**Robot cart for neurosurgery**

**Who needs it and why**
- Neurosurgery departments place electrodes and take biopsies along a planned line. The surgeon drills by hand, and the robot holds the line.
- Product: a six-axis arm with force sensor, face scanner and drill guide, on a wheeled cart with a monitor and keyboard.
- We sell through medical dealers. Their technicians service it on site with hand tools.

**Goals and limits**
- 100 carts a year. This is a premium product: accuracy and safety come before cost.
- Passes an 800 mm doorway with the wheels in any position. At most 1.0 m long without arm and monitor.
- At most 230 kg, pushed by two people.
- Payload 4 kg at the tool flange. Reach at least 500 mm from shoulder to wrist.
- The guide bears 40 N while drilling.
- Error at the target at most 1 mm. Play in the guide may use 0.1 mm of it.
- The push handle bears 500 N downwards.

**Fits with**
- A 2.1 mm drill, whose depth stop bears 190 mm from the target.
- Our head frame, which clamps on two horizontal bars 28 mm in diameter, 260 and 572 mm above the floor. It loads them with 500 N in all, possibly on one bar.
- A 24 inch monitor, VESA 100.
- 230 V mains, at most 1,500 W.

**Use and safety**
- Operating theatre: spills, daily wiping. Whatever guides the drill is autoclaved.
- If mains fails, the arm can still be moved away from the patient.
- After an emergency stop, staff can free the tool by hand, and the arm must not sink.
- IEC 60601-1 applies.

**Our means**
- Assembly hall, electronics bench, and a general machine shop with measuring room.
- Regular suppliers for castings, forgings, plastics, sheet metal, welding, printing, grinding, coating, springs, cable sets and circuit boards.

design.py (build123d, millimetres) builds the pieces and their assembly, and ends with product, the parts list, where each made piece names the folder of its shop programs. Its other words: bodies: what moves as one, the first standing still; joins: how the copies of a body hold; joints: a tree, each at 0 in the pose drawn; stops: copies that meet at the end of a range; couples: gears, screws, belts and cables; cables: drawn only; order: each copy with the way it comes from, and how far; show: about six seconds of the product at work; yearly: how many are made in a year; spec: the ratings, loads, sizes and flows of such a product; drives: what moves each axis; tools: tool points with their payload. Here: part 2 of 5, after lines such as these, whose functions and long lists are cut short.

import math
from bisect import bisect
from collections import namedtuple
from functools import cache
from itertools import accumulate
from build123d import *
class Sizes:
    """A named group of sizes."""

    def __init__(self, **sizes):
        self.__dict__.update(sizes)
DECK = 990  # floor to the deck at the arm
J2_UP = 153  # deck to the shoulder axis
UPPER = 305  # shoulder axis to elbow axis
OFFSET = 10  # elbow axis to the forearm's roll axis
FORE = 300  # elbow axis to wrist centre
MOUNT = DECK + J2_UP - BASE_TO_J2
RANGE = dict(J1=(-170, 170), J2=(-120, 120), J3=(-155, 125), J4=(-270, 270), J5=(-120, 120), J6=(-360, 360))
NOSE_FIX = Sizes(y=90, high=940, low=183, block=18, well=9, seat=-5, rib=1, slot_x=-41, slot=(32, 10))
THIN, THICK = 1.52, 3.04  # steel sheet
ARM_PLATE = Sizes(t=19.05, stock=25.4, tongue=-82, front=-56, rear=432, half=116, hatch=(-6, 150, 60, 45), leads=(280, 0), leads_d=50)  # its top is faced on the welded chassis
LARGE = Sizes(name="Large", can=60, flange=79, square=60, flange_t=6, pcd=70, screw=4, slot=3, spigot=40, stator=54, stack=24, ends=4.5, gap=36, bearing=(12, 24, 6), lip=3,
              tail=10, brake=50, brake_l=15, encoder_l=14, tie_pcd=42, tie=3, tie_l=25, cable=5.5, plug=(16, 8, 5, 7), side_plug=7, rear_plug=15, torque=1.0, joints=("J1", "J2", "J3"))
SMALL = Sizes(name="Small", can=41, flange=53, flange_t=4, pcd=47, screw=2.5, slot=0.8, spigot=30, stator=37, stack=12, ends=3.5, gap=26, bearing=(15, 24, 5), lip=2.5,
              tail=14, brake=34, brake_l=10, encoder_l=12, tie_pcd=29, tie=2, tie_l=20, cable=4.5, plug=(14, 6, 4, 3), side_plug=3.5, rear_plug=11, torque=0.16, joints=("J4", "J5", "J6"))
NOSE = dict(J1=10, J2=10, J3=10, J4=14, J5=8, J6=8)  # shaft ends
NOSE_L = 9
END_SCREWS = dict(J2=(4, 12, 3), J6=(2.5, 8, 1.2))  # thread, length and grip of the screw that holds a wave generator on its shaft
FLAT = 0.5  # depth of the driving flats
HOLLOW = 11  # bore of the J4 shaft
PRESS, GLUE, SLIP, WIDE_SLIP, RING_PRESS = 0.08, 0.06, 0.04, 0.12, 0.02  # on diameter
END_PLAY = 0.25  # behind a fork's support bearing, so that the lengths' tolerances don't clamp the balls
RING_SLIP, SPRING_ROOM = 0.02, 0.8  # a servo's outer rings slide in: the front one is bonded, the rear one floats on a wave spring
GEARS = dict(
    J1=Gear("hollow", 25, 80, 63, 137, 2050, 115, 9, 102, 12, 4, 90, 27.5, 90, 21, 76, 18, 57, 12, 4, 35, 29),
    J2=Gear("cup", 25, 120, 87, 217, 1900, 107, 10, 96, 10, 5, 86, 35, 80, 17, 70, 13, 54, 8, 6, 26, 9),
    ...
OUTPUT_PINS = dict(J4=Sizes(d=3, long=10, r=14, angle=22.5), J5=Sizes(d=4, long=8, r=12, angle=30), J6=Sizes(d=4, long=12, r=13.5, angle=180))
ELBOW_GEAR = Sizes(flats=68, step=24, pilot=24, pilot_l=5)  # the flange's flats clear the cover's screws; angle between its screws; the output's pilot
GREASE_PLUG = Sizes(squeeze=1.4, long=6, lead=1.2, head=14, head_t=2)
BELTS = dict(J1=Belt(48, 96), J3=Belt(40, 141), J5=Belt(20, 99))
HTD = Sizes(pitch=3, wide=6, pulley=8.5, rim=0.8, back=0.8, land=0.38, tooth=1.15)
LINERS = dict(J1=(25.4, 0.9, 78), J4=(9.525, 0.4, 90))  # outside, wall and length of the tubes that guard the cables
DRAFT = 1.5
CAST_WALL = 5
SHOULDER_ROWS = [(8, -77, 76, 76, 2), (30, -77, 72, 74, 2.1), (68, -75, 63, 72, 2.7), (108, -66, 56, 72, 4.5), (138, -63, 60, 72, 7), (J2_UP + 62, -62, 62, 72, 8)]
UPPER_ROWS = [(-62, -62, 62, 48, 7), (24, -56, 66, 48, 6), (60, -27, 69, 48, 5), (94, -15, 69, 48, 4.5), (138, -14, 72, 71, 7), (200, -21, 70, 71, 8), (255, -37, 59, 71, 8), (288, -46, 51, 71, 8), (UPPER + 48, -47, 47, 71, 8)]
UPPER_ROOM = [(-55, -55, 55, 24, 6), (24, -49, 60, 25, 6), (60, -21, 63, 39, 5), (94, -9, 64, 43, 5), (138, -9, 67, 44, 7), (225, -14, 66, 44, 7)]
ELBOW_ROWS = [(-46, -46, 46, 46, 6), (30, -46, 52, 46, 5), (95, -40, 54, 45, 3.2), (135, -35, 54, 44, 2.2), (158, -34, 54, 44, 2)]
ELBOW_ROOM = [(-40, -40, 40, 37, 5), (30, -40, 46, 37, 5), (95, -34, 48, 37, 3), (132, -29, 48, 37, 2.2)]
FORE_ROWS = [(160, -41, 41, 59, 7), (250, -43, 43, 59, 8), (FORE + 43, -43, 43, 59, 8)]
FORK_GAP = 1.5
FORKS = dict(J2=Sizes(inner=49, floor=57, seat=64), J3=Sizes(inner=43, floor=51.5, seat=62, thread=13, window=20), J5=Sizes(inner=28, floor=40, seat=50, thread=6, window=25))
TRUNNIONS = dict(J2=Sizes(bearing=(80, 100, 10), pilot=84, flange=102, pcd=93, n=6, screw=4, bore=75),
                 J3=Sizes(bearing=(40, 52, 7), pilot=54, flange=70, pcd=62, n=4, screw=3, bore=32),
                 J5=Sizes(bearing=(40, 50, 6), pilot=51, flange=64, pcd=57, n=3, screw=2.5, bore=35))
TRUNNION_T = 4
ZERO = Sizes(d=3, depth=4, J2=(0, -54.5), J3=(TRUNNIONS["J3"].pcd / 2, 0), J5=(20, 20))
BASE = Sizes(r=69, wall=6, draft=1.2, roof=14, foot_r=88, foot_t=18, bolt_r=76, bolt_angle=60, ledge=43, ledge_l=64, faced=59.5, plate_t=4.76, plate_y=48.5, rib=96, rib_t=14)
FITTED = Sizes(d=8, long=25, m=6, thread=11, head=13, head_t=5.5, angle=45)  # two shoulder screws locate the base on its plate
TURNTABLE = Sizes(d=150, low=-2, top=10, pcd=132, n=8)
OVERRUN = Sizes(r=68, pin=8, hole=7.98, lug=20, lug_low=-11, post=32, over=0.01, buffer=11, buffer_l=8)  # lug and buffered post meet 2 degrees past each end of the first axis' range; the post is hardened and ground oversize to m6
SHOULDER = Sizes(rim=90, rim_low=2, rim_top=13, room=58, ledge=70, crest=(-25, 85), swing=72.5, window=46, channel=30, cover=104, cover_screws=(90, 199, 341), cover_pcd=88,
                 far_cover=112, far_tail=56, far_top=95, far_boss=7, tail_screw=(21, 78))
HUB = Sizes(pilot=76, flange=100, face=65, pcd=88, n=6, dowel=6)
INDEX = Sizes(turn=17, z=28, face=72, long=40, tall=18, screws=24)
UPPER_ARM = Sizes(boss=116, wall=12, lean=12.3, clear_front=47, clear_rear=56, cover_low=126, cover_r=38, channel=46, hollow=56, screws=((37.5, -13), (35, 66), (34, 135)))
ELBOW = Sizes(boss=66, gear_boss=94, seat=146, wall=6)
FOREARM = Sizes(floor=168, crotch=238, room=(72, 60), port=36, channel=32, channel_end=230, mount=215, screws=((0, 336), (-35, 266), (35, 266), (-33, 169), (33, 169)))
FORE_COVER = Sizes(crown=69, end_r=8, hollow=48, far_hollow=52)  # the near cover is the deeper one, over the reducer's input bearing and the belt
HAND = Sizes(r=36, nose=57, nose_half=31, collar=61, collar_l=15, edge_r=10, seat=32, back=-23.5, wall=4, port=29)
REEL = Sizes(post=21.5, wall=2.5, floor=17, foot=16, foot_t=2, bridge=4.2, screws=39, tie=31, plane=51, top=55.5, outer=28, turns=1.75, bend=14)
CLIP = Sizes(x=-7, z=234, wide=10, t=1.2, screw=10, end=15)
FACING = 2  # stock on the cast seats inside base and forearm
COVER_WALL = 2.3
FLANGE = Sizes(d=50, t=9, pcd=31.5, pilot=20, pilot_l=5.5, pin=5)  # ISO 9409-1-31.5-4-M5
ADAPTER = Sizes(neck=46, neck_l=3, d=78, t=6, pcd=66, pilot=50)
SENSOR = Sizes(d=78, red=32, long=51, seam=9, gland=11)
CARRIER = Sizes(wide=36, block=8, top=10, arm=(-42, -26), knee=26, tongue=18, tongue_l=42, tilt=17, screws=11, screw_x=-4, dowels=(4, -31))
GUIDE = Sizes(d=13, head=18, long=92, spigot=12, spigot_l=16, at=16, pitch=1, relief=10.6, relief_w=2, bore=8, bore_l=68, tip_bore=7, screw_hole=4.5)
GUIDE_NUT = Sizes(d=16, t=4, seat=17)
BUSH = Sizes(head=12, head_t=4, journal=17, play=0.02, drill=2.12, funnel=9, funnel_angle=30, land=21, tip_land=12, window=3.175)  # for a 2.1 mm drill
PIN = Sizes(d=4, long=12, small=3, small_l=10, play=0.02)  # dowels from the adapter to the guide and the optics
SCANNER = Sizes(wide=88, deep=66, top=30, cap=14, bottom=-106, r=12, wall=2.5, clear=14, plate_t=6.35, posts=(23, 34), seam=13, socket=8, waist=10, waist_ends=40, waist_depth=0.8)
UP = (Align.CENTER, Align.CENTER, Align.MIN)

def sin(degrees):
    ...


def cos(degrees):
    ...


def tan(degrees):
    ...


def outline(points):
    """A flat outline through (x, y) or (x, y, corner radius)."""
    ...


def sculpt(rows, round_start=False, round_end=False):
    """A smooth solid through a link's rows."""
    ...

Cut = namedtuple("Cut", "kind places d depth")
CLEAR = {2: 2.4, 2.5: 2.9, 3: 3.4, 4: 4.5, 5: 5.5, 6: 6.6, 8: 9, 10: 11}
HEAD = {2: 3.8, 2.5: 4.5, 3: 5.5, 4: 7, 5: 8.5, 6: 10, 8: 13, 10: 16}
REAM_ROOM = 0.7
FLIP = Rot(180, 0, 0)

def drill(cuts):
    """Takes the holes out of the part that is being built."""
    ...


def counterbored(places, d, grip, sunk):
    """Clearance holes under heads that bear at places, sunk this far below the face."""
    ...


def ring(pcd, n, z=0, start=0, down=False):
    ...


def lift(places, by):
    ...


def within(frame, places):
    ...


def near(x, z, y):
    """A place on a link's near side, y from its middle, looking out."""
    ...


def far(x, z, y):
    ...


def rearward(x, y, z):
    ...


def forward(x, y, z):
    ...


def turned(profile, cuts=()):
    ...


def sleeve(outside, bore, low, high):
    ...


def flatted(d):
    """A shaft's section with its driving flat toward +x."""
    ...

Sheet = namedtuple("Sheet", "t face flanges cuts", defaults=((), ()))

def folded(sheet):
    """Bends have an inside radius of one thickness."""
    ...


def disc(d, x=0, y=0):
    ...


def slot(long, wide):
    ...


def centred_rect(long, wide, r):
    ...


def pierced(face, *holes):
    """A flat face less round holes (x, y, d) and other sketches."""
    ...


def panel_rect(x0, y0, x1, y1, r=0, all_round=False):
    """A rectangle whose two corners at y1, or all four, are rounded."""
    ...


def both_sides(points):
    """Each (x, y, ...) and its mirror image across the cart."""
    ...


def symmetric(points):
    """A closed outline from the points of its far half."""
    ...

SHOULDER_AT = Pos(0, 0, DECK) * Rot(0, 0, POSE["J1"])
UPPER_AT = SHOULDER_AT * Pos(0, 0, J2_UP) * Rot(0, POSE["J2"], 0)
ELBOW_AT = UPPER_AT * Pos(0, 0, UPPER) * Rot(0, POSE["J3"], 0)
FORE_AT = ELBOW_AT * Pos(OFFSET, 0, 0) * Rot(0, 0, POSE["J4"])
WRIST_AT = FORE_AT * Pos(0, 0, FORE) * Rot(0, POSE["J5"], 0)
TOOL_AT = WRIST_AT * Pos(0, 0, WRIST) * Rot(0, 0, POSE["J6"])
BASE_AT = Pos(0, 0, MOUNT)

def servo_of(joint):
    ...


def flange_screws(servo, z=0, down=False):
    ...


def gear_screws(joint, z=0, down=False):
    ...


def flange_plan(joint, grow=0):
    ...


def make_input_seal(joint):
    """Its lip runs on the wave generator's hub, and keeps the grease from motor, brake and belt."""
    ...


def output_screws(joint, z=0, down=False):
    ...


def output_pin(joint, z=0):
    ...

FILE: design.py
def gear_cuts(joint):
    gear = GEARS[joint]
    if joint == "J1":
        return [Cut("tap", gear_screws(joint, down=True), gear.screw, gear.t)]
    if joint in BELTS:
        return counterbored(gear_screws(joint, 3, down=True), gear.screw, gear.t - 3, 3)
    if joint == "J6":
        return counterbored(gear_screws(joint, gear.t - 7), gear.screw, gear.t - 7, 7)
    servo = servo_of(joint)
    return [Cut("drill", gear_screws(joint, gear.t), CLEAR[gear.screw], gear.t), Cut("tap", flange_screws(servo, -gear.depth, down=True), servo.screw, 2.4 * servo.screw)]


def make_reducer(joint):
    gear, servo = GEARS[joint], servo_of(joint)
    with BuildPart() as case:
        extrude(flange_plan(joint), amount=gear.t)
        if gear.body:
            add(turned([(0, -gear.depth), (gear.body - 0.02, -gear.depth, 0.6), (gear.body - 0.02, 0), (0, 0)]))
        if gear.neck:
            add(turned([(0, gear.t), (gear.neck - 0.02, gear.t), (gear.neck - 0.02, gear.top - 3, 0.6), (0, gear.top - 3)]))
        if joint not in BELTS:  # centres the servo
            add(sleeve(servo.spigot - SLIP, 0, -gear.depth - 1.2, -gear.depth))
        add(sleeve(gear.out + 0.6, 0, gear.top - gear.out_t - 0.3, gear.top), mode=Mode.SUBTRACT)
        Cylinder(gear.hub / 2 + 0.3, 100, mode=Mode.SUBTRACT)
        add(make_input_seal(joint), mode=Mode.SUBTRACT)
        drill(gear_cuts(joint))
    return case.part


def output_cuts(joint):
    gear, pin = GEARS[joint], OUTPUT_PINS.get(joint)
    taps = [Cut("tap", output_screws(joint, gear.top), gear.out_screw, gear.out_t - 1)]
    return taps + [Cut("sink", [output_pin(joint, gear.top)], pin.d + GLUE, pin.long / 2 + 1)] if pin else taps


def make_reducer_output(joint):
    gear = GEARS[joint]
    bore = LINERS[joint][0] + GLUE if joint in LINERS else gear.bore
    pilot, end = ELBOW_GEAR.pilot - 0.02, gear.top + ELBOW_GEAR.pilot_l
    middle = [(pilot, gear.top), (pilot, end, 0.5), (bore, end)] if joint == "J3" else [(bore, gear.top)]
    return turned([(bore, gear.top - gear.out_t), (gear.out - 0.02, gear.top - gear.out_t), (gear.out - 0.02, gear.top, 0.5), *middle], output_cuts(joint))


def stub(joint):
    """Diameter of a belt-driven reducer's input shaft."""
    return GEARS[joint].hub if joint == "J1" else NOSE[joint]


def end_screw(joint):
    """It draws the wave generator onto the shaft's end, and is reached through the output's bore."""
    return Pos(0, 0, NOSE_L + END_SCREWS[joint][2])


def make_grease_plug():
    """Shuts the bore of the J2 output, once the end screw is tight. Drawn as sold, before the bore squeezes it."""
    p, d = GREASE_PLUG, GEARS["J2"].bore + GREASE_PLUG.squeeze
    return turned([(0, -p.long), (d, -p.long, p.lead), (d, 0), (p.head, 0), (p.head, p.head_t, 0.5), (0, p.head_t)])


def make_wave_generator(joint):
    gear = GEARS[joint]
    with BuildPart() as hub:
        add(sleeve(gear.hub, 0, -gear.depth, max(gear.top - gear.out_t - 0.3, 0)))
        if joint in BELTS:
            extrude(Pos(0, 0, -gear.depth) * flatted(stub(joint)), amount=-NOSE_L)
        else:
            extrude(Pos(0, 0, -gear.depth) * flatted(NOSE[joint]), amount=NOSE_L, mode=Mode.SUBTRACT)
        if joint in END_SCREWS:
            drill(counterbored([Pos(0, 0, -gear.depth) * end_screw(joint)], END_SCREWS[joint][0], END_SCREWS[joint][2], gear.depth + gear.top))
        if joint in LINERS:
            Cylinder(max(gear.bore, HOLLOW) / 2, 100, mode=Mode.SUBTRACT)
    return hub.part


def liner(joint):
    outside, wall, length = LINERS[joint]
    return sleeve(outside, outside - 2 * wall, -length, 0)


@cache
def make_liner_bush(joint):
    """Rounds a liner's mouth."""
    outside, wall, _ = LINERS[joint]
    plug = outside - 2 * wall - GLUE
    return turned([(plug - 2, 1.5, 0.8), (outside + 1.5, 1.5, 0.4), (outside + 1.5, 0), (plug, 0), (plug, -6, 0.3), (plug - 2, -6, 0.3)])


def make_base_liner():
    return liner("J1")


def make_elbow_liner():
    return liner("J4")


def pitch_radius(joint):
    return BELTS[joint].teeth * HTD.pitch / (2 * math.pi)


def pulley_screw(bore):
    """The set screw stands on the shaft's flat, under the roots of the teeth."""
    return Pos(bore / 2 - FLAT + 4, 0, HTD.pulley / 2) * Rot(0, 90, 0)


def pulley_cuts(joint, bore):
    reach = pitch_radius(joint)
    return [Cut("tap", [Pos(reach, 0, HTD.pulley / 2) * Rot(0, 90, 0)], 3, reach - bore / 2 + 1)]


@cache
def make_pulley(joint, bore, flanged):
    """The belt is hooked over the servo's flanged pulley, and slid onto the reducer's plain one."""
    r, teeth = pitch_radius(joint) - HTD.land, BELTS[joint].teeth
    with BuildPart() as pulley:
        with BuildSketch():
            Circle(r)
            with PolarLocations(r - 0.3, teeth, start_angle=180 / teeth):
                Circle(1, mode=Mode.SUBTRACT)
        extrude(amount=HTD.pulley)
        for z in (0, HTD.pulley - HTD.rim) if flanged else ():
            add(sleeve(2 * r + 3.6, 0, z, z + HTD.rim))
        extrude(flatted(bore), amount=HTD.pulley, mode=Mode.SUBTRACT)
        drill(pulley_cuts(joint, bore))
    return pulley.part


def make_belt(joint):
    """Round the reducer's pulley at the origin and the servo's on the x axis."""
    r, centres = pitch_radius(joint), BELTS[joint].centres
    half = centres + math.pi * r

    def on_loop(s, out):
        lap, s = divmod(s, half)
        turn = max(s - centres, 0) / r
        x, y = min(s, centres) + (r + out) * math.sin(turn), (r + out) * math.cos(turn)
        return (centres - x, -y) if lap else (x, y)

    tooth = [(-1, 0), (-0.5, HTD.tooth), (0.5, HTD.tooth), (1, 0)]
    with BuildPart() as belt:
        with BuildSketch(Plane.XY.offset((HTD.pulley - HTD.wide) / 2)):
            with Locations((centres / 2, 0)):
                SlotCenterToCenter(centres, 2 * (r + HTD.back))
            add(outline([on_loop((k + 0.5) * HTD.pitch + u, -HTD.land - deep) for k in range(round(2 * half / HTD.pitch)) for u, deep in tooth]), mode=Mode.SUBTRACT)
        extrude(amount=HTD.wide)
    return belt.part


# Where each reducer and servo sits in the link that carries it.
BASE_TOP = DECK - MOUNT - GEARS["J1"].top
BASE_LEDGE = BASE_TOP - GEARS["J1"].depth - NOSE_L - 0.5 - LARGE.flange_t
BARREL_SEAT = FORKS["J2"].inner + 1 - GEARS["J2"].top
J3_SERVO = (BELTS["J3"].centres * sin(UPPER_ARM.lean), UPPER - BELTS["J3"].centres * cos(UPPER_ARM.lean))
J5_SERVO = (0, FORE - BELTS["J5"].centres)
GEAR_IN = dict(
    J1=Pos(0, 0, BASE_TOP),
    J2=near(0, 0, BARREL_SEAT),
    J3=near(0, UPPER, FORKS["J3"].floor + GEARS["J3"].t) * Rot(0, 0, UPPER_ARM.lean - 90) * FLIP,
    J4=Pos(OFFSET, 0, ELBOW.seat),
    J5=near(0, FORE, FORKS["J5"].floor + GEARS["J5"].t) * Rot(0, 0, -90) * FLIP,
    J6=Pos(0, 0, HAND.seat + SMALL.flange_t))
SERVO_IN = {joint: GEAR_IN[joint] * Pos(0, 0, -GEARS[joint].depth) for joint in ("J2", "J4")} | dict(
    J6=GEAR_IN["J6"] * Rot(0, 0, -90),  # its socket faces the trunnion
    J1=Pos(BELTS["J1"].centres, 0, BASE_LEDGE + LARGE.flange_t) * Rot(0, 0, 45),
    J3=near(*J3_SERVO, FORKS["J3"].floor + LARGE.flange_t) * Rot(0, 0, UPPER_ARM.lean + 90),
    J5=near(*J5_SERVO, FORKS["J5"].seat + SMALL.flange_t) * Rot(0, 0, 90))
CARRIED_AT = dict(J1=BASE_AT, J2=UPPER_AT, J3=UPPER_AT, J4=ELBOW_AT, J5=FORE_AT, J6=WRIST_AT)
DRIVEN_AT = dict(J1=SHOULDER_AT, J2=SHOULDER_AT, J3=ELBOW_AT, J4=FORE_AT, J5=WRIST_AT, J6=TOOL_AT)
GEAR_AT = {joint: CARRIED_AT[joint] * GEAR_IN[joint] for joint in GEARS}
SERVO_AT = {joint: CARRIED_AT[joint] * SERVO_IN[joint] for joint in GEARS}
# Each reducer's output face in the link that it drives, looking into that link.
FACE_IN = dict(
    J1=Location(),
    J2=near(0, J2_UP, BARREL_SEAT + GEARS["J2"].top),
    J3=far(0, 0, GEARS["J3"].top - GEARS["J3"].t - FORKS["J3"].floor),
    J4=Pos(0, 0, ELBOW.seat + GEARS["J4"].top),
    J5=far(0, 0, GEARS["J5"].top - GEARS["J5"].t - FORKS["J5"].floor),
    J6=Pos(0, 0, -FLANGE.t))
FACE_AT = {joint: DRIVEN_AT[joint] * FACE_IN[joint] for joint in GEARS}
OUTPUT_AT = {joint: FACE_AT[joint] * Pos(0, 0, -GEARS[joint].top) for joint in GEARS}
OUTPUT_PIN_AT = {joint: FACE_AT[joint] * output_pin(joint, -pin.long / 2) for joint, pin in OUTPUT_PINS.items()}
INPUT_PULLEY_AT = {joint: GEAR_AT[joint] * Pos(0, 0, -GEARS[joint].depth - 0.5 - HTD.pulley) for joint in BELTS}
SERVO_PULLEY_AT = {joint: SERVO_AT[joint] * Pos(0, 0, 3 if joint == "J5" else 0.5) for joint in BELTS}


# ================================================================ base
def base_plan(r):
    return belt_slot("J1", 2 * r)


BASE_BOLTS = both_sides([(-BASE.bolt_r * cos(BASE.bolt_angle), BASE.bolt_r * sin(BASE.bolt_angle)), (BELTS["J1"].centres + BASE.bolt_r * cos(BASE.bolt_angle), BASE.bolt_r * sin(BASE.bolt_angle))])
BASE_FITS = [(-BASE.bolt_r * cos(FITTED.angle), BASE.bolt_r * sin(FITTED.angle)), (BELTS["J1"].centres + BASE.bolt_r * cos(FITTED.angle), -BASE.bolt_r * sin(FITTED.angle))]
SERVO_PLATE_SCREWS = both_sides([(BELTS["J1"].centres + x, BASE.plate_y) for x in (-24, 10)])


@cache
def base_skin():
    with BuildPart() as skin:
        extrude(base_plan(BASE.r), amount=BASE_TOP, taper=BASE.draft)
        extrude(base_plan(BASE.foot_r), amount=BASE.foot_t, taper=DRAFT)
        with BuildSketch():  # two ribs take the nose cover's screws
            with Locations((BASE.rib_t / 2, 0)):
                RectangleRounded(BASE.rib_t + 6, 2 * BASE.rib + 6, 7)
        extrude(amount=NOSE_FIX.high - MOUNT + 10, taper=BASE.draft)
    return skin.part


@cache
def base_room():
    with BuildPart() as room:
        extrude(base_plan(BASE.r - BASE.wall), amount=BASE_TOP - BASE.roof, taper=BASE.draft)
        with Locations(*[(BELTS["J1"].centres, s * (BASE.ledge + 20), BASE_LEDGE - FACING) for s in (-1, 1)]):  # ledges for the servo plate
            Box(BASE.ledge_l, 40, BASE_TOP, align=UP, mode=Mode.SUBTRACT)
    return room.part


def base_cuts():
    gear, roof, fits = GEARS["J1"], BASE_TOP - BASE.roof, [Pos(x, y, 0) * FLIP for x, y in BASE_FITS]
    return [Cut("fit", [Pos(0, 0, BASE_TOP)], gear.body, BASE.roof), Cut("sink", [Pos(0, 0, roof) * FLIP], gear.pcd + 10, 2), Cut("drill", gear_screws("J1", BASE_TOP), CLEAR[gear.screw], BASE.roof),
            Cut("tap", [Pos(x, y, 0) * FLIP for x, y in BASE_BOLTS], 10, BASE.foot_t), Cut("tap", fits, FITTED.m, BASE.foot_t), Cut("blind ream", fits, FITTED.d, FITTED.long - ARM_PLATE.t + 1),
            Cut("blind tap", [Pos(x, y, BASE_LEDGE) * FLIP for x, y in SERVO_PLATE_SCREWS], 5, 10), Cut("ream", [Pos(OVERRUN.r, 0, BASE_TOP)], OVERRUN.hole, BASE.roof),
            Cut("sink", [forward(NOSE_FIX.rib - 5, s * NOSE_FIX.y, NOSE_FIX.high - MOUNT) for s in (-1, 1)], NOSE_FIX.block + 1, 5),
            Cut("tap", [forward(NOSE_FIX.rib, s * NOSE_FIX.y, NOSE_FIX.high - MOUNT) for s in (-1, 1)], 4, BASE.rib_t)]


def make_base():
    with BuildPart() as base:
        add(base_skin())
        add(base_room(), mode=Mode.SUBTRACT)
        extrude(Pos(0, 0, BASE_LEDGE) * base_plan(BASE.faced), amount=-FACING, mode=Mode.SUBTRACT)  # both ledges are faced in one pass, with the foot
        drill(base_cuts())
    return base.part


def servo_plate_sheet():
    x = BELTS["J1"].centres
    face = pierced(symmetric([(x - 44, 30, 6), (x - 33, BASE.plate_y + 8, 6), (x + 16, BASE.plate_y + 8, 6), (x + 46, 26, 6)]), (x, 0, LARGE.can + 1),
                   *[Pos(*at) * slot(CLEAR[5] + 2, CLEAR[5]) for at in SERVO_PLATE_SCREWS])  # the slots set the belt's tension
    return Sheet(BASE.plate_t, face, cuts=[Cut("tap", within(Pos(x, 0, BASE.plate_t) * Rot(0, 0, 45), flange_screws(LARGE)), LARGE.screw, BASE.plate_t)])


def make_servo_plate():
    return folded(servo_plate_sheet())


def turntable_profile():
    t, gear = TURNTABLE, GEARS["J1"]
    return [(gear.bore + 2, 0), (gear.out, 0), (gear.out, t.low, 0.4), (t.d - WIDE_SLIP, t.low, 0.5), (t.d - WIDE_SLIP, t.top, 0.5), (gear.bore + 2, t.top, 1.5)]


def turntable_cuts():
    t = TURNTABLE
    return [Cut("drill", output_screws("J1", t.top), CLEAR[4], t.top), *counterbored(ring(t.pcd, t.n, t.low + 6.5, 22.5, down=True), 6, t.top - t.low - 6.5, 6.5),
            Cut("ream", [Pos(-OVERRUN.r, 0, t.low) * FLIP], OVERRUN.hole, t.top - t.low)]


def make_turntable():
    return turned(turntable_profile(), turntable_cuts())


STOP_POST_IN = Pos(OVERRUN.r, 0, BASE_TOP - BASE.roof)


def make_stop_buffer():
    return sleeve(OVERRUN.buffer, OVERRUN.pin - 0.2, OVERRUN.post - OVERRUN.buffer_l, OVERRUN.post)


def make_cable_sleeve():
    """Keeps the cable off the turntable's edge, and lets it turn."""
    return turned([(12, 1, 1.5), (GEARS["J1"].bore + 3.4, 1), (GEARS["J1"].bore + 3.4, 8), (12, 8, 1.5)])


WINDOW_IN = far(0, SHOULDER.window, FORKS["J2"].floor)


def make_window_grip():
    """The shoulder's window squeezes it onto the cable, which twists between here and the clamp under the arm plate."""
    return sleeve(SHOULDER.channel - 0.8, LARGE.cable, -CAST_WALL, 0)


# ================================================================ forks
def trunnion_profile(joint):
    """z = 0 is the floor of the cheek's pocket."""
    t, fork = TRUNNIONS[joint], FORKS[joint]
    bore, outside, width = t.bearing
    face, shoulder, pilot = fork.inner - fork.floor, bore + (outside - bore) / 3 - 0.6, t.pilot - (WIDE_SLIP if joint == "J2" else SLIP)
    steps = [(pilot, face + FORK_GAP, 0.4), (shoulder, face + FORK_GAP), (shoulder, face)] if pilot > shoulder else [(pilot, face, 0.3)]
    return [(t.bore, TRUNNION_T, 1), (t.flange, TRUNNION_T, 0.5), (t.flange, 0, 0.3), (pilot, 0), *steps, (bore + 0.01, face), (bore + 0.01, face - width, 0.5), (t.bore, face - width, 1)]


def trunnion_screws(joint, z=0):
    t = TRUNNIONS[joint]
    return ring(t.pcd, t.n, z, 0 if joint == "J2" else 45 if joint == "J3" else 30)


def trunnion_cuts(joint):
    cuts = [Cut("drill", trunnion_screws(joint, TRUNNION_T), CLEAR[TRUNNIONS[joint].screw], TRUNNION_T)]
    if joint == "J2":
        return cuts + [Cut("tap", far_cover_ring(TRUNNION_T), 3, TRUNNION_T)]
    x, z = getattr(ZERO, joint)
    return cuts + [Cut("drill", [Pos(x, -z, TRUNNION_T)], ZERO.d + 1, TRUNNION_T)]


def zero_hole(joint):
    """The gauge pin's seat in the inner link."""
    return Cut("blind ream", [far(*getattr(ZERO, joint), FORKS[joint].inner)], ZERO.d, ZERO.depth)


def make_shoulder_trunnion():
    return turned(trunnion_profile("J2"), trunnion_cuts("J2"))


def make_elbow_trunnion():
    return turned(trunnion_profile("J3"), trunnion_cuts("J3"))


def make_wrist_trunnion():
    return turned(trunnion_profile("J5"), trunnion_cuts("J5"))


def make_cable_bush(joint):
    """Lines a trunnion's bore; its slit end has a barb that catches in the far chamfer."""
    t, fork = TRUNNIONS[joint], FORKS[joint]
    low, bore, outside = fork.inner - fork.floor - t.bearing[2], t.bore - 2.5, t.bore - 0.1
    with BuildPart() as bush:
        add(turned([(bore, TRUNNION_T + 1, 0.8), (t.bore + 4, TRUNNION_T + 1), (t.bore + 4, TRUNNION_T), (outside, TRUNNION_T), (outside, low), (t.bore + 1.6, low), (t.bore - 1, low - 3), (bore, low - 3)]))
        with Locations((0, 0, low - 3)):
            with PolarLocations(t.bore / 2, 6):
                Box(6, 1.5, 14, align=UP, mode=Mode.SUBTRACT)
    return bush.part

def cheek_cuts(joint, z):
    """The far cheek's bore and threads for its trunnion."""
    t, fork = TRUNNIONS[joint], FORKS[joint]
    floor, wall = far(0, z, fork.floor), fork.floor - fork.inner - FORK_GAP
    return [Cut("fit", [floor], t.pilot, wall + 1), Cut("tap", within(floor, trunnion_screws(joint)), t.screw, wall + 1),
            Cut("ream", [Pos(0, 0, z) * far(*getattr(ZERO, joint), fork.floor)], ZERO.d, wall + 1)]


def belt_cheek_cuts(joint, z, servo_at):
    """The near cheek's seats for reducer and servo, and the cable window opposite the servo."""
    gear, servo, fork = GEARS[joint], servo_of(joint), FORKS[joint]
    wall = fork.floor - fork.inner - FORK_GAP
    servo_window = [SERVO_IN[joint] * Pos(x, 0, -servo.flange_t) for x in ((-servo.slot / 2, 0, servo.slot / 2) if servo is LARGE else (0,))]
    return [Cut("fit", [near(0, z, fork.floor)], gear.neck, wall + 1), Cut("tap", within(GEAR_IN[joint], gear_screws(joint, gear.t, down=True)), gear.screw, wall + 1),
            Cut("open", [*servo_window, far(*servo_at, fork.floor)], servo.can + 1, fork.window),
            Cut("blind tap", within(SERVO_IN[joint], flange_screws(servo, -servo.flange_t)), servo.screw, fork.thread)]


def take_both_sides(plan, y):
    """Cuts a plan, drawn in x and z, out of both sides of a link from y outward."""
    extrude(Plane.XZ.offset(y) * plan, amount=40, dir=(0, -1, 0), mode=Mode.SUBTRACT)
    extrude(Plane.XZ.offset(-y) * plan, amount=40, dir=(0, 1, 0), mode=Mode.SUBTRACT)


def side_cover(skin, plan, seat, hollow, crown, screws, side, cuts=()):
    """The cap of a link's skin beyond its seat, hollowed for the belt or the cables."""
    out = -1 if side is near else 1
    with BuildPart() as cover:
        extrude(Plane.XZ.offset(-out * seat) * plan, amount=30, dir=(0, out, 0))
        add(skin, mode=Mode.INTERSECT)
        extrude(Plane.XZ.offset(-out * seat) * hollow, amount=crown - seat - COVER_WALL, dir=(0, out, 0), mode=Mode.SUBTRACT)
        drill([*counterbored([side(x, z, seat + 3) for x, z in screws], 3, 3, crown - seat), *cuts])
    return cover.part


# ================================================================ shoulder
@cache
def shoulder_skin():
    s = SHOULDER
    with BuildPart() as skin:
        add(sculpt(SHOULDER_ROWS, round_end=True))
        revolve(Plane.XZ * outline([(0, s.rim_low), (s.rim, s.rim_low), (s.rim, s.rim_top, 4), (s.rim - 11, s.rim_top + 4), (s.rim - 24, s.rim_top + 19), (0, s.rim_top + 19)]), Axis.Z)
    return skin.part


def shoulder_gap_plan(drop=0):
    """What the upper arm sweeps between the cheeks: the scoop at the rear lies at the end of its range."""
    scoop = RANGE["J2"][1] - 90
    low = lambda x: J2_UP - SHOULDER.swing / cos(scoop) - x * tan(scoop) - drop / cos(scoop)
    return outline([(-100, SHOULDER.ledge - 5 - drop), (SHOULDER.crest[0], low(SHOULDER.crest[0]), 20 - drop), (88, low(88)), (100, low(88)), (100, 240), (-100, 240)])


def shoulder_gap():
    return extrude(Plane.XZ * shoulder_gap_plan(), amount=FORKS["J2"].inner + FORK_GAP, both=True, mode=Mode.PRIVATE)


@cache
def shoulder_room():
    with BuildPart() as room:
        Cylinder(SHOULDER.room, 100, align=UP)
        extrude(Plane.XZ * shoulder_gap_plan(CAST_WALL + 1), amount=100, both=True, mode=Mode.SUBTRACT)
        with Locations((0, FORKS["J2"].floor - CAST_WALL + 10, SHOULDER.window - SHOULDER.channel / 2 - CAST_WALL)):  # wall round the cable window
            Box(100, 20, 100, align=UP, mode=Mode.SUBTRACT)
    return room.part


def far_cover_ring(z):
    return [Rot(0, 0, turn) * Pos(TRUNNIONS["J2"].pcd / 2, 0, z) for turn in (30, 150, 270)]


def hub_cover_ring(z):
    return [Rot(0, 0, turn) * Pos(SHOULDER.cover_pcd / 2, 0, z) for turn in SHOULDER.cover_screws]


def keyhole(d, width):
    """A circle round the shoulder axis with a tail down to the cable window."""
    with BuildSketch() as plan:
        with Locations((0, J2_UP)):
            Circle(d / 2)
        with Locations((0, (J2_UP + SHOULDER.window) / 2)):
            SlotCenterToCenter(J2_UP - SHOULDER.window, width, rotation=90)
    return plan.sketch


def shoulder_seat_plan(grow=0):
    with BuildSketch() as plan:
        add(keyhole(SHOULDER.far_cover + 2 * grow, SHOULDER.far_tail + 2 * grow))
        with Locations((0, 0)):
            Rectangle(100, 2 * (SHOULDER.window - SHOULDER.channel / 2 - 7 - grow), mode=Mode.SUBTRACT)
        fillet(plan.vertices().group_by(Axis.Y)[0], 7 + grow)
    return plan.sketch


def shoulder_pocket_plan():
    return keyhole(TRUNNIONS["J2"].flange + 1, SHOULDER.channel)


INDEX_IN = Rot(0, 0, INDEX.turn) * near(0, INDEX.z, INDEX.face)
TAIL_SCREWS = [(s * SHOULDER.tail_screw[0], SHOULDER.tail_screw[1]) for s in (-1, 1)]


def index_plan(grow=0):
    return slot(INDEX.long + 2 * grow, INDEX.tall + 2 * grow)


def index_screws(z):
    return [Pos(s * INDEX.screws / 2, 0, z) for s in (-1, 1)]


def hub_dowel(z):
    """Clocks the hub, and takes the peak torque that its screws' friction doesn't."""
    return Pos(0, -HUB.pcd / 2, z)


def shoulder_cuts():
    fork, t = FORKS["J2"], TURNTABLE
    floor, wall = near(0, J2_UP, fork.floor), fork.floor - fork.inner - FORK_GAP
    return [Cut("fit", [Pos(0, 0, SHOULDER.rim_low) * FLIP], t.d, t.top - SHOULDER.rim_low), Cut("blind tap", ring(t.pcd, t.n, t.top, 22.5, down=True), 6, 12.5),
            Cut("sink", [near(0, J2_UP, fork.floor + 18)], SHOULDER.cover + 1, 18), Cut("fit", [floor], HUB.pilot, wall + 1), Cut("tap", within(floor, ring(HUB.pcd, HUB.n)), 5, wall + 1),
            Cut("ream", [floor * hub_dowel(0)], HUB.dowel, wall + 1), *cheek_cuts("J2", J2_UP), Cut("open", [WINDOW_IN], SHOULDER.channel - 2, CAST_WALL + 0.5),
            Cut("blind tap", [far(x, z, fork.seat) for x, z in TAIL_SCREWS], 3, 7), Cut("blind tap", within(INDEX_IN, index_screws(0)), 4, 7)]


def make_shoulder():
    fork = FORKS["J2"]
    with BuildPart() as shoulder:
        add(shoulder_skin())
        add(shoulder_gap(), mode=Mode.SUBTRACT)
        add(shoulder_room(), mode=Mode.SUBTRACT)
        extrude(Plane.XZ.offset(-fork.seat) * shoulder_seat_plan(0.5), amount=30, dir=(0, 1, 0), mode=Mode.SUBTRACT)
        extrude(Plane.XZ.offset(-fork.floor) * shoulder_pocket_plan(), amount=30, dir=(0, 1, 0), mode=Mode.SUBTRACT)
        extrude(INDEX_IN * index_plan(0.3), amount=20, mode=Mode.SUBTRACT)
        drill(shoulder_cuts())
    return shoulder.part


def index_plate_sheet():
    """A steel pad on which an indicator finds the first axis' zero."""
    return Sheet(THICK, pierced(index_plan(), *[(*tuple(p.position)[:2], CLEAR[4]) for p in index_screws(0)]))


def make_index_plate():
    return folded(index_plate_sheet())


def drive_hub_profile():
    """z = 0 is the reducer's output face."""
    gear, face = GEARS["J2"], BARREL_SEAT + GEARS["J2"].top
    floor, top = FORKS["J2"].floor - face, HUB.face - face
    return [(30, 0), (gear.out, 0), (gear.out, -2, 0.4), (HUB.pilot - WIDE_SLIP, -2, 0.5), (HUB.pilot - WIDE_SLIP, floor), (HUB.flange, floor, 0.3), (HUB.flange, top, 0.5), (30, top, 0.5)]


def drive_hub_cuts():
    face = BARREL_SEAT + GEARS["J2"].top
    floor, top = FORKS["J2"].floor - face, HUB.face - face
    return [*counterbored(output_screws("J2", top - 7), 6, top - 7, 7), *counterbored(ring(HUB.pcd, HUB.n, floor + 3), 5, 3, top - floor - 3), Cut("tap", hub_cover_ring(top), 3, top - floor),
            Cut("ream", [hub_dowel(top)], HUB.dowel + 0.02, top - floor)]


def make_drive_hub():
    return turned(drive_hub_profile(), drive_hub_cuts())


def make_shoulder_cover():
    screws = [(p.position.X, J2_UP + p.position.Y) for p in hub_cover_ring(0)]
    return side_cover(shoulder_skin(), disc(SHOULDER.cover, 0, J2_UP), HUB.face, disc(72, 0, J2_UP), SHOULDER_ROWS[-1][3], screws, near)


def far_cover_screws():
    fork = FORKS["J2"]
    return within(far(0, J2_UP, fork.floor + TRUNNION_T), far_cover_ring(SHOULDER.far_boss)), [far(x, z, fork.seat + 3) for x, z in TAIL_SCREWS]


def make_far_shoulder_cover():
    fork, (round_screws, tail_screws) = FORKS["J2"], far_cover_screws()
    with BuildPart() as cover:
        extrude(Plane.XZ.offset(-fork.seat) * shoulder_seat_plan(), amount=SHOULDER.far_top - fork.seat, dir=(0, 1, 0))
        fillet(cover.faces().sort_by(Axis.Y)[-1].edges(), 4)
        extrude(Plane.XZ.offset(-fork.seat) * shoulder_pocket_plan(), amount=SHOULDER.far_top - fork.seat - COVER_WALL, dir=(0, 1, 0), mode=Mode.SUBTRACT)
        with Locations(*lift(round_screws, -SHOULDER.far_boss)):
            Cylinder(4.9, SHOULDER.far_top - fork.floor - TRUNNION_T - 1, align=UP)
        drill(counterbored(round_screws + tail_screws, 3, SHOULDER.far_boss, SHOULDER.far_top - fork.seat))
    return cover.part


# ================================================================ upper arm
@cache
def upper_skin():
    return sculpt(UPPER_ROWS, round_start=True, round_end=True)


def upper_gap_plan(drop=0):
    """What the elbow sweeps between the cheeks: a ridge whose flanks lie at the ends of its range."""
    fore, back = -RANGE["J3"][0] - 90, RANGE["J3"][1] - 90
    rising = lambda x: UPPER - (UPPER_ARM.clear_front + drop) / cos(fore) + x * tan(fore)
    falling = lambda x: UPPER - (UPPER_ARM.clear_rear + drop) / cos(back) - x * tan(back)
    peak = (falling(0) - rising(0)) / (tan(fore) + tan(back))
    return outline([(-35, rising(-35)), (peak, rising(peak), 16 - drop), (85, falling(85)), (85, UPPER + 60), (-60, UPPER + 60), (-60, rising(-35))])


def upper_gap():
    return extrude(Plane.XZ * upper_gap_plan(), amount=FORKS["J3"].inner + FORK_GAP, both=True, mode=Mode.PRIVATE)


@cache
def upper_room():
    with BuildPart() as room:
        add(sculpt(UPPER_ROOM, round_start=True))
        extrude(Plane.XZ * upper_gap_plan(CAST_WALL), amount=60, both=True, mode=Mode.SUBTRACT)
        with Locations(near(0, 0, BARREL_SEAT - UPPER_ARM.wall)):  # wall for the reducer's screws
            Cylinder(UPPER_ARM.boss / 2 + 2, 30, align=UP, mode=Mode.SUBTRACT)
    return room.part


UPPER_BELT_LINE = Pos(0, UPPER) * Rot(0, 0, UPPER_ARM.lean - 90)  # in the side view: x runs from the elbow axis to the servo
UPPER_COVER_SCREWS = [tuple((UPPER_BELT_LINE * Pos(along, s * across)).position)[:2] for across, along in UPPER_ARM.screws for s in (-1, 1)]


def belt_slot(joint, width):
    return Pos(BELTS[joint].centres / 2, 0) * slot(BELTS[joint].centres + width, width)


def servo_pocket_plan():
    with BuildSketch() as plan:
        Rectangle(LARGE.square + 2 + LARGE.slot, LARGE.square + 2)
        SlotOverall(LARGE.flange + 1.5 + LARGE.slot, LARGE.flange + 1.5, mode=Mode.INTERSECT)
        fillet(plan.vertices(), 6.5)
    return plan.sketch


def upper_pocket_plan():
    with BuildSketch() as plan:
        add(belt_slot("J3", UPPER_ARM.channel))
        Circle(TRUNNIONS["J3"].flange / 2 + 0.5)
        add(flange_plan("J3", 0.5))
        add(Pos(BELTS["J3"].centres, 0) * servo_pocket_plan())
    return UPPER_BELT_LINE * plan.sketch


def upper_seat_plan(grow=0):
    low, r = UPPER_ARM.cover_low - grow, UPPER_ARM.cover_r + grow
    return outline([(-8 - grow, low, r), (72 + grow, low, r), (76 + grow, UPPER + 55), (-72 - grow, UPPER + 55)])


def upper_cuts():
    gear, fork, (_, outside, width) = GEARS["J2"], FORKS["J2"], TRUNNIONS["J2"].bearing
    return [Cut("sink", [near(0, 0, fork.inner)], gear.od + 1, fork.inner - BARREL_SEAT), Cut("fit", [near(0, 0, BARREL_SEAT)], gear.body, 16),
            Cut("tap", within(GEAR_IN["J2"], gear_screws("J2")), gear.screw, 14),
            Cut("fit", [far(0, 0, fork.inner)], outside - RING_PRESS, width + END_PLAY), Cut("open", [far(0, 0, fork.inner - width)], outside - 8, 24),
            *belt_cheek_cuts("J3", UPPER, J3_SERVO), *cheek_cuts("J3", UPPER), zero_hole("J2"),
            Cut("blind tap", [side(x, z, FORKS["J3"].seat) for side in (near, far) for x, z in UPPER_COVER_SCREWS], 3, 6.5)]


def upper_boss():
    """The machined faces of the barrel stand just proud of the skin."""
    r, face = UPPER_ARM.boss, FORKS["J2"].inner
    return Rot(90, 0, 0) * turned([(0, -face), (r, -face), (r + 2, 0), (r, face), (0, face)])


def make_upper_arm():
    with BuildPart() as arm:
        add(upper_skin())
        add(upper_boss())
        add(upper_gap(), mode=Mode.SUBTRACT)
        add(upper_room(), mode=Mode.SUBTRACT)
        take_both_sides(upper_seat_plan(0.5), FORKS["J3"].seat)
        take_both_sides(upper_pocket_plan(), FORKS["J3"].floor)
        drill(upper_cuts())
    return arm.part


def upper_cover(side):
    return side_cover(upper_skin(), upper_seat_plan(), FORKS["J3"].seat, UPPER_BELT_LINE * belt_slot("J3", UPPER_ARM.hollow), UPPER_ROWS[-1][3], UPPER_COVER_SCREWS, side)


def make_upper_arm_cover():
    return upper_cover(near)


def make_far_upper_arm_cover():
    return upper_cover(far)


# ================================================================ elbow
@cache
def elbow_skin():
    return sculpt(ELBOW_ROWS, round_start=True)


@cache
def elbow_room():
    wall = FACE_IN["J3"].position.Y + ELBOW.wall
    with BuildPart() as room:
        add(sculpt(ELBOW_ROOM, round_start=True))
        with Locations(near(0, 0, -wall)):  # round the reducer
            Cylinder(ELBOW.gear_boss / 2, 50, align=UP, mode=Mode.SUBTRACT)
        with Locations(far(0, 0, 30)):  # round the bearing
            Cylinder(ELBOW.boss / 2, 30, align=UP, mode=Mode.SUBTRACT)
    return room.part


def elbow_cuts():
    j3, j4, side, (_, outside, width) = GEARS["J3"], GEARS["J4"], FORKS["J3"].inner, TRUNNIONS["J3"].bearing
    face, nose = -FACE_IN["J3"].position.Y, ELBOW_ROWS[-1][0]
    return [Cut("sink", [near(0, 0, side)], j3.neck + 2, side - face - 2), Cut("sink", [near(0, 0, face + 2)], j3.out + 2, 2), Cut("fit", [near(0, 0, face)], ELBOW_GEAR.pilot, ELBOW.wall), zero_hole("J3"),
            Cut("fit", [far(0, 0, side)], outside - RING_PRESS, width + END_PLAY), Cut("sink", [far(0, 0, side - width)], outside - 4, side - width + face - ELBOW.wall),
            Cut("drill", within(FACE_IN["J3"] * FLIP, output_screws("J3")), CLEAR[j3.out_screw], ELBOW.wall),
            Cut("sink", [Pos(OFFSET, 0, nose)], j4.od + 1, nose - ELBOW.seat), Cut("fit", [GEAR_IN["J4"]], j4.body, 16),
            Cut("blind tap", within(GEAR_IN["J4"], gear_screws("J4")), j4.screw, 7.5)]


def make_elbow():
    with BuildPart() as elbow:
        add(elbow_skin())
        add(elbow_room(), mode=Mode.SUBTRACT)
        take_both_sides(panel_rect(-60, -60, 70, 170), FORKS["J3"].inner)
        drill(elbow_cuts())
    return elbow.part


# ================================================================ forearm
@cache
def fore_skin():
    return sculpt(FORE_ROWS, round_end=True)


def fore_gap():
    return extrude(Plane.XZ * panel_rect(-55, FOREARM.crotch, 55, FORE + 55), amount=FORKS["J5"].inner + FORK_GAP, both=True, mode=Mode.PRIVATE)


def fore_room():
    with BuildPart() as room:
        with Locations((0, 0, FOREARM.floor + FACING)):
            Box(*FOREARM.room, FOREARM.crotch - CAST_WALL - FOREARM.floor - FACING, align=UP)
        fillet(room.edges(), 5)
    return room.part


FORE_BELT_LINE = Pos(0, FORE) * Rot(0, 0, -90)


def fore_channel(side, width):
    """The near channel stops short of the servo's seat."""
    long = FORE - FOREARM.channel_end - FOREARM.channel / 2 if side is near else BELTS["J5"].centres
    return FORE_BELT_LINE * Pos(long / 2, 0) * slot(long + width, width)


def fore_pocket_plan(side):
    with BuildSketch() as plan:
        add(fore_channel(side, FOREARM.channel))
        add(disc(GEARS["J5"].od + 1, 0, FORE))
        if side is far:
            add(disc(SMALL.flange + 3, *J5_SERVO))
    return plan.sketch


CLIP_IN = far(CLIP.x, CLIP.z, FORKS["J5"].floor)


def fore_cuts():
    """The port's drill goes on down, and faces the floor under the heads of the output screws."""
    gear, end, face = GEARS["J4"], FORE_ROWS[0][0], FACE_IN["J4"].position.Z
    return [Cut("fit", [Pos(0, 0, end) * FLIP], gear.out, face - end), Cut("drill", [FACE_IN["J4"] * FLIP], 14, FOREARM.floor + FACING - face),
            Cut("drill", output_screws("J4", face, down=True), CLEAR[gear.out_screw], FOREARM.floor + FACING - face),
            Cut("ream", [output_pin("J4", face) * FLIP], OUTPUT_PINS["J4"].d, FOREARM.floor + FACING - face),
            Cut("sink", [Pos(0, 0, FOREARM.crotch)], FOREARM.port, FOREARM.crotch - FOREARM.floor),
            *belt_cheek_cuts("J5", FORE, J5_SERVO), *cheek_cuts("J5", FORE), Cut("blind tap", [CLIP_IN * Pos(CLIP.screw, 0, 0)], 4, 7),
            Cut("blind tap", [side(x, z, FORKS["J5"].seat) for side in (near, far) for x, z in FOREARM.screws], 3, 6.5)]


def make_forearm():
    fork = FORKS["J5"]
    with BuildPart() as arm:
        add(fore_skin())
        add(fore_gap(), mode=Mode.SUBTRACT)
        add(fore_room(), mode=Mode.SUBTRACT)
        take_both_sides(panel_rect(-60, 150, 60, 360), fork.seat)
        for side, out in ((near, -1), (far, 1)):
            extrude(Plane.XZ.offset(-out * fork.floor) * fore_pocket_plan(side), amount=20, dir=(0, out, 0), mode=Mode.SUBTRACT)
        drill(fore_cuts())
    return arm.part


def fore_cover_plan():
    return panel_rect(-60, FORE_ROWS[0][0] + 1, 60, 360)


def make_forearm_cover():
    c, seat, low = FORE_COVER, FORKS["J5"].seat, FORE_ROWS[0][0] + 1
    with BuildPart() as dome:
        add(scale(fore_skin(), (1, (c.crown - seat) / (FORE_ROWS[-1][3] - seat), 1), about=(0, -seat, 0), mode=Mode.PRIVATE))
        extrude(Plane.YZ * outline([(0, low), (-c.crown - 0.5, low, c.end_r), (-c.crown - 0.5, 360), (0, 360)]), amount=60, both=True, mode=Mode.INTERSECT)
    over_servo = Cut("sink", [near(*J5_SERVO, seat) * FLIP], SMALL.flange + 4, SMALL.flange_t + SMALL.screw + 1)
    return side_cover(dome.part, fore_cover_plan(), seat, FORE_BELT_LINE * belt_slot("J5", c.hollow), c.crown, FOREARM.screws, near, [over_servo])


def make_far_forearm_cover():
    with BuildSketch() as hollow:
        add(FORE_BELT_LINE * belt_slot("J5", FORE_COVER.far_hollow))
        add(disc(2 * REEL.outer + SMALL.cable + 0.5, 0, FORE))
        fillet(hollow.vertices().filter_by_position(Axis.Y, FORE - REEL.outer, FORE - 1), 12)
    return side_cover(fore_skin(), fore_cover_plan(), FORKS["J5"].seat, hollow.sketch, FORE_ROWS[-1][3], FOREARM.screws, far)


def make_p_clip():
    """Drawn as it lies, closed on the bus' sleeve."""
    c, r = CLIP, SMALL.cable / 2 + CLIP.t
    with BuildPart() as clip:
        extrude(Plane.XZ * disc(2 * r, 0, r), amount=c.wide / 2, both=True)
        extrude(Rot(0, 0, -90) * panel_rect(-c.wide / 2, 0, c.wide / 2, c.end, 4), amount=2 * c.t)
        extrude(Plane.XZ * disc(SMALL.cable, 0, r), amount=c.wide, both=True, mode=Mode.SUBTRACT)
        drill([Cut("drill", [Pos(c.screw, 0, 2 * c.t)], 4.4, 2 * c.t)])
    return clip.part


def make_cable_mount():
    """Takes a tie for the outer leads or the sterile drape."""
    at = rearward(FORE_ROWS[1][2], 0, FOREARM.mount)
    with BuildPart() as mount:
        extrude(at * Pos(0, 0, -4) * centred_rect(20, 20, 2), amount=7)
        with Locations(at * Pos(0, 0, 3)):
            Box(12, 12, 10, align=UP)
        with Locations(at * Pos(0, 0, 7)):
            Box(6, 12, 3, align=UP, mode=Mode.SUBTRACT)
        add(fore_skin(), mode=Mode.SUBTRACT)
    return mount.part


def make_port_plug():
    d = FOREARM.port
    return turned([(0, 0), (d - 3, 0), (d - 3, -CAST_WALL - 3), (d - 1, -CAST_WALL - 3), (d + 1.4, -CAST_WALL - 0.5), (d, -CAST_WALL - 0.5), (d, 0), (d + 5, 0), (d + 5, 1.5, 0.8), (0, 1.5)])


# ================================================================ wrist
def wrist_plan():
    h = HAND
    lean = math.degrees(math.acos(h.r / math.hypot(h.nose, h.nose_half)) - math.atan2(h.nose, h.nose_half))
    x, z = h.r * cos(lean), -h.r * sin(lean)
    with BuildSketch() as plan:
        with BuildLine():
            Polyline((x, z), (h.nose_half, h.nose), (-h.nose_half, h.nose), (-x, z))
            ThreePointArc((-x, z), (0, -h.r), (x, z))
        make_face()
    return plan.sketch


REEL_IN = far(0, 0, REEL.floor)


def reel_screws(z):
    return [Pos(s * REEL.screws / 2, 0, z) for s in (-1, 1)]


def wrist_cuts():
    j5, side, (_, outside, width) = GEARS["J5"], FORKS["J5"].inner, TRUNNIONS["J5"].bearing
    face = -FACE_IN["J5"].position.Y
    return [Cut("sink", [Pos(0, 0, HAND.nose)], SMALL.flange + 0.4, HAND.nose - HAND.seat), Cut("sink", [Pos(0, 0, HAND.seat)], SMALL.can + 0.1, HAND.seat - HAND.back),
            Cut("blind tap", flange_screws(SMALL, HAND.seat), SMALL.screw, 6.2),
            Cut("fit", [near(0, 0, side)], j5.out, side - face), Cut("drill", within(FACE_IN["J5"] * FLIP, output_screws("J5")), CLEAR[j5.out_screw], HAND.wall),
            Cut("ream", [FACE_IN["J5"] * output_pin("J5") * FLIP], OUTPUT_PINS["J5"].d, HAND.wall),
            Cut("fit", [far(0, 0, side)], outside + RING_SLIP, width + END_PLAY), Cut("sink", [far(0, 0, side - width)], outside - 4, side - width - REEL.floor),
            Cut("sink", [REEL_IN], HAND.port, REEL.floor + face - HAND.wall), Cut("blind tap", within(REEL_IN, reel_screws(0)), 2, 5), zero_hole("J5")]


def make_wrist():
    h = HAND
    with BuildPart() as wrist:
        extrude(Plane.XZ * wrist_plan(), amount=FORKS["J5"].inner, both=True)
        fillet([e for e in wrist.edges() if abs(e.center().Y) > 1 and e.center().Z < h.nose - 1], h.edge_r)
        add(sleeve(3 * h.r, h.collar, h.nose - h.collar_l, h.nose), mode=Mode.SUBTRACT)  # the round collar at the nose
        drill(wrist_cuts())
    return wrist.part


def make_wrist_reel():
    """Its foot bridges the last servo, and its post carries the bus out through the trunnion, clear of the bore."""
    r, seat = REEL, TRUNNIONS["J5"].bearing[1] - 4
    with BuildPart() as reel:
        with BuildSketch():
            Circle(seat / 2 - 0.3)
            Rectangle(seat, r.foot, mode=Mode.INTERSECT)
        extrude(amount=r.foot_t)
        Box(r.screws - HEAD[2] - 2, r.foot, r.bridge, align=UP)
        add(turned([(0, 0), (r.post, 0), (r.post, r.top - r.floor, 0.8), (0, r.top - r.floor)]))
        extrude(Plane.XZ * disc(SMALL.can + 0.6, 0, -r.floor), amount=seat, both=True, mode=Mode.SUBTRACT)
        drill([Cut("drill", [Pos(0, 0, r.top - r.floor)], r.post - 2 * r.wall, r.top), Cut("drill", reel_screws(r.foot_t), CLEAR[2], r.foot_t)])
    return reel.part


# ================================================================ tool; z = 0 is the face of the flange
def flange_ring(z, down=False):
    return ring(FLANGE.pcd, 4, z, 45, down)


def tool_flange_profile():
    f = FLANGE
    return [(0, -f.t - 2), (GEARS["J6"].bore - SLIP, -f.t - 2, 0.4), (GEARS["J6"].bore - SLIP, -f.t), (f.d, -f.t, 0.5), (f.d, 0, 1), (f.pilot, 0, 0.4), (f.pilot, -f.pilot_l), (0, -f.pilot_l)]


def tool_flange_cuts():
    f = FLANGE
    return [Cut("tap", flange_ring(0), 5, f.t), Cut("ream", [Pos(f.pcd / 2, 0, 0)], f.pin, f.t), Cut("drill", output_screws("J6", -f.pilot_l), CLEAR[3], f.t - f.pilot_l),
            Cut("ream", [output_pin("J6")], OUTPUT_PINS["J6"].d, f.t)]


def make_tool_flange():
    return turned(tool_flange_profile(), tool_flange_cuts())


ADAPTER_L = ADAPTER.neck_l + ADAPTER.t
SENSOR_END = ADAPTER_L + SENSOR.long
SENSOR_PIN = Pos(-ADAPTER.pcd / 2, 0, ADAPTER_L)


def adapter_profile():
    a, pilot = ADAPTER, FLANGE.pilot - SLIP
    return [(10, -2), (pilot, -2, 0.4), (pilot, 0), (a.neck, 0, 0.4), (a.neck, a.neck_l), (a.d, a.neck_l, 0.6), (a.d, ADAPTER_L, 0.4), (a.pilot, ADAPTER_L, 0.4), (a.pilot, ADAPTER_L - 2), (10, ADAPTER_L - 2)]


def adapter_cuts():
    return [Cut("sink", flange_ring(ADAPTER_L - 2), 10.5, ADAPTER_L - 6), Cut("drill", flange_ring(4), CLEAR[5], 4), Cut("ream", [Pos(FLANGE.pcd / 2, 0, ADAPTER_L - 2)], FLANGE.pin + 0.02, ADAPTER_L - 2), Cut("tap", ring(ADAPTER.pcd, 4, ADAPTER_L, 45), 4, ADAPTER.t),
            Cut("ream", [SENSOR_PIN], PIN.d, ADAPTER.t)]


def make_adapter():
    return turned(adapter_profile(), adapter_cuts())


def sensor_screws():
    return ring(ADAPTER.pcd, 4, ADAPTER_L + 10, 45)


def make_force_sensor():
    with BuildPart() as body:
        add(turned([(0, ADAPTER_L - 1.8), (ADAPTER.pilot - SLIP, ADAPTER_L - 1.8), (ADAPTER.pilot - SLIP, ADAPTER_L), (SENSOR.d, ADAPTER_L, 0.6), (SENSOR.d, ADAPTER_L + SENSOR.red, 0.6), (0, ADAPTER_L + SENSOR.red)]))
        drill([*counterbored(sensor_screws(), 4, 10, SENSOR.long), Cut("sink", [SENSOR_PIN * FLIP], PIN.d + PIN.play, PIN.long / 2 + 1)])
    return body.part


def carrier_screws(z):
    return [Pos(CARRIER.screw_x, s * CARRIER.screws, z) for s in (-1, 1)]


def carrier_pins(z):
    return [Pos(x, 0, z) for x in CARRIER.dowels]


def sensor_plate_cuts():
    return [Cut("tap", carrier_screws(SENSOR_END), 5, 12), Cut("sink", carrier_pins(SENSOR_END), PIN.d + PIN.play, PIN.long / 2 + 1)]


def make_sensor_plate():
    low, d, seam = ADAPTER_L + SENSOR.red, SENSOR.d - 1, SENSOR_END - SENSOR.seam
    profile = [(0, low), (d, low, 0.6), (d, seam - 0.5), (d - 1, seam), (d, seam + 0.5), (d, SENSOR_END, 1.5), (0, SENSOR_END)]
    return turned(profile, sensor_plate_cuts() + [Cut("drill", lift(sensor_screws(), SENSOR.long - 10), HEAD[4] + 1, SENSOR.long)])


GLAND_IN = Rot(0, 0, -15) * rearward(SENSOR.d / 2, 0, ADAPTER_L + SENSOR.gland)


def make_sensor_gland():
    return turned([(0, 0), (10, 0), (10, 10), (8, 12), (5.5, 28), (0, 28)])


# The scanner's frame: x runs up its length from the top of the optical plate, z away from the wrist.
CARRIER_IN = Pos(0, 0, SENSOR_END)
TONGUE_IN = Pos(CARRIER.arm[0], 0, CARRIER.knee) * Rot(0, CARRIER.tilt, 0)
SCANNER_IN = CARRIER_IN * TONGUE_IN * Pos(0, 0, SCANNER.clear + SCANNER.deep / 2)
TONGUE_SCREWS = [rearward(CARRIER.arm[1] - CARRIER.arm[0], 0, SCANNER.clear + z) for z in (10, 22)]
TONGUE_PINS = [rearward(0, y, SCANNER.clear + z) for y, z in ((-5.5, 7), (5.5, 25))]


def carrier_plan():
    c = CARRIER
    tongue = [tuple((TONGUE_IN * Pos(x, 0, z)).position)[::2] for x, z in ((0, c.tongue_l), (c.arm[1] - c.arm[0], c.tongue_l), (c.arm[1] - c.arm[0], 0))]
    rise = (tongue[2][0] - c.arm[1]) / tan(c.tilt)
    return outline([(c.top, 0), (c.arm[0], 0), (c.arm[0], c.knee), *tongue[:2], (c.arm[1], tongue[2][1] - rise), (c.arm[1], c.block, 5), (c.top, c.block, 2)])


def carrier_cuts():
    c, thick = CARRIER, CARRIER.arm[1] - CARRIER.arm[0]
    return [Cut("drill", carrier_screws(c.block), CLEAR[5], c.block), Cut("ream", [forward(c.arm[0], 0, GUIDE.at)], GUIDE.spigot, thick),
            Cut("tap", [far(sum(c.arm) / 2, GUIDE.at, c.wide / 2)], 4, c.wide / 2 - GUIDE.spigot / 2 + 1), Cut("drill", within(TONGUE_IN, TONGUE_SCREWS), CLEAR[5], thick),
            Cut("ream", lift(within(TONGUE_IN, TONGUE_PINS), thick), PIN.small + PIN.play, thick),
            Cut("ream", [carrier_pins(0)[0] * FLIP], PIN.d, c.block), Cut("blind ream", [carrier_pins(0)[1] * FLIP], PIN.d, PIN.long / 2)]


NUT_SEAT = Cut("sink", [rearward(CARRIER.top, 0, GUIDE.at)], GUIDE_NUT.seat, CARRIER.top - CARRIER.arm[1])


def tongue_relief():
    """Beyond the knee the carrier narrows to a tongue."""
    return outline([tuple((TONGUE_IN * Pos(x, 0, z)).position)[::2] for x, z in ((-12, 5), (28, 5), (28, 60), (-12, 60))])


def make_scanner_carrier():
    with BuildPart() as carrier:
        extrude(Plane.XZ * carrier_plan(), amount=CARRIER.wide / 2, both=True)
        take_both_sides(tongue_relief(), CARRIER.tongue / 2)
        drill([NUT_SEAT, *carrier_cuts()])
    return carrier.part


GUIDE_END = GUIDE.spigot_l + GUIDE_NUT.t
BUSH_MOUTH = GUIDE_END + BUSH.head_t


def guide_profile():
    """z = 0 is the shoulder. The spigot ends in a thread M12 x 1."""
    g, spigot, step = GUIDE, GUIDE.spigot - 0.02, GUIDE_END - GUIDE.bore_l
    return [(g.bore, GUIDE_END), (spigot, GUIDE_END, 0.6), (spigot, 0), (g.head, 0, 0.3), (g.head, -4), (g.d, -22), (g.d, -g.long, 1), (g.tip_bore, -g.long),
            (g.tip_bore, step - REAM_ROOM - (g.bore - 0.2 - g.tip_bore) / 2 * tan(20)), (g.bore - 0.2, step - REAM_ROOM), (g.bore - 0.2, step), (g.bore, step)]


def guide_cuts():
    """The thumb screw passes the spigot's wall."""
    return [Cut("drill", [far(0, GUIDE.spigot_l / 2, GUIDE.spigot / 2)], GUIDE.screw_hole, GUIDE.spigot / 2)]


def make_drill_guide():
    g = GUIDE
    with BuildPart() as guide:
        add(turned(guide_profile(), guide_cuts()))
        add(sleeve(g.head, g.relief, g.spigot_l - g.relief_w, g.spigot_l), mode=Mode.SUBTRACT)  # the thread's relief
    return guide.part

def make_guide_nut():
    n = GUIDE_NUT
    with BuildPart() as nut:
        add(turned([(GUIDE.spigot, 0), (n.d, 0, 0.3), (n.d, n.t, 0.3), (GUIDE.spigot, n.t)]))
        with PolarLocations(n.d / 2 + 0.2, 24):
            Cylinder(0.5, n.t, align=UP, mode=Mode.SUBTRACT)
    return nut.part


def guide_bush_profile():
    """The funnel's rim is the datum, on which the drill's depth stop bears 190 from the target."""
    g, b = GUIDE, BUSH
    journal, shank, step, funnel = g.bore - b.play, g.tip_bore - b.play, GUIDE_END - b.journal, (b.funnel - b.drill) / 2 / tan(b.funnel_angle)
    return [(b.funnel, BUSH_MOUTH), (b.head, BUSH_MOUTH, 0.4), (b.head, GUIDE_END, 0.4), (journal, GUIDE_END), (journal, step), (shank, step - (journal - shank) / 2),
            (shank, -g.long, 0.3), (b.drill, -g.long), (b.drill, BUSH_MOUTH - funnel)]


BUSH_WINDOW = (BUSH.tip_land - GUIDE.long, BUSH_MOUTH - BUSH.land)


def make_guide_bush():
    """Between its two lands a window goes right through."""
    low, high = BUSH_WINDOW
    with BuildPart() as bush:
        add(turned(guide_bush_profile()))
        extrude(rearward(0, 0, (low + high) / 2) * slot(high - low, BUSH.window), amount=GUIDE.bore, both=True, mode=Mode.SUBTRACT)
    return bush.part


THUMB = Sizes(long=16, point=2.5, head=14, head_t=5)


def make_guide_set_screw():
    """Its point keeps the bush in the guide when the tool is turned over; it carries none of the drill's thrust."""
    t = THUMB
    with BuildPart() as screw:
        add(turned([(0, -t.long), (t.point, -t.long), (t.point, 2 - t.long), (4, 2 - t.long, 0.3), (4, 0), (8, 0), (8, 4), (t.head, 4, 0.5), (t.head, 4 + t.head_t, 0.5), (0, 4 + t.head_t)]))
        with Locations(*ring(t.head + 0.4, 18, 4)):
            Cylinder(0.6, t.head_t, align=UP, mode=Mode.SUBTRACT)
    return screw.part


def scanner_section(x, inset=0):
    return Plane.YZ.offset(x) * centred_rect(SCANNER.wide - 2 * inset, SCANNER.deep - 2 * inset, SCANNER.r - inset)


def scanner_posts(x):
    z, y = SCANNER.posts
    return [rearward(x, a * y, b * z) for a, b in ((-1, -1), (1, 1))], [rearward(x, a * y, b * z) for a, b in ((-1, 1), (1, -1))]


WINDOW_T = 1.5
OPTICS_Y = (-19, 17)  # projector, camera
CAP_SOCKET_IN = rearward(SCANNER.top, OPTICS_Y[1], 0)


def window_plan(k, inset=0):
    with BuildSketch() as plan:
        with Locations((0, OPTICS_Y[k])):
            if k:
                SlotOverall(48 - 2 * inset, 24 - 2 * inset)
            else:
                Ellipse(23 - inset, 12 - inset)
    return plan.sketch


def window_face(x):
    return Location(Plane(origin=(x, 0, 0), x_dir=(0, 0, 1), z_dir=(-1, 0, 0)))
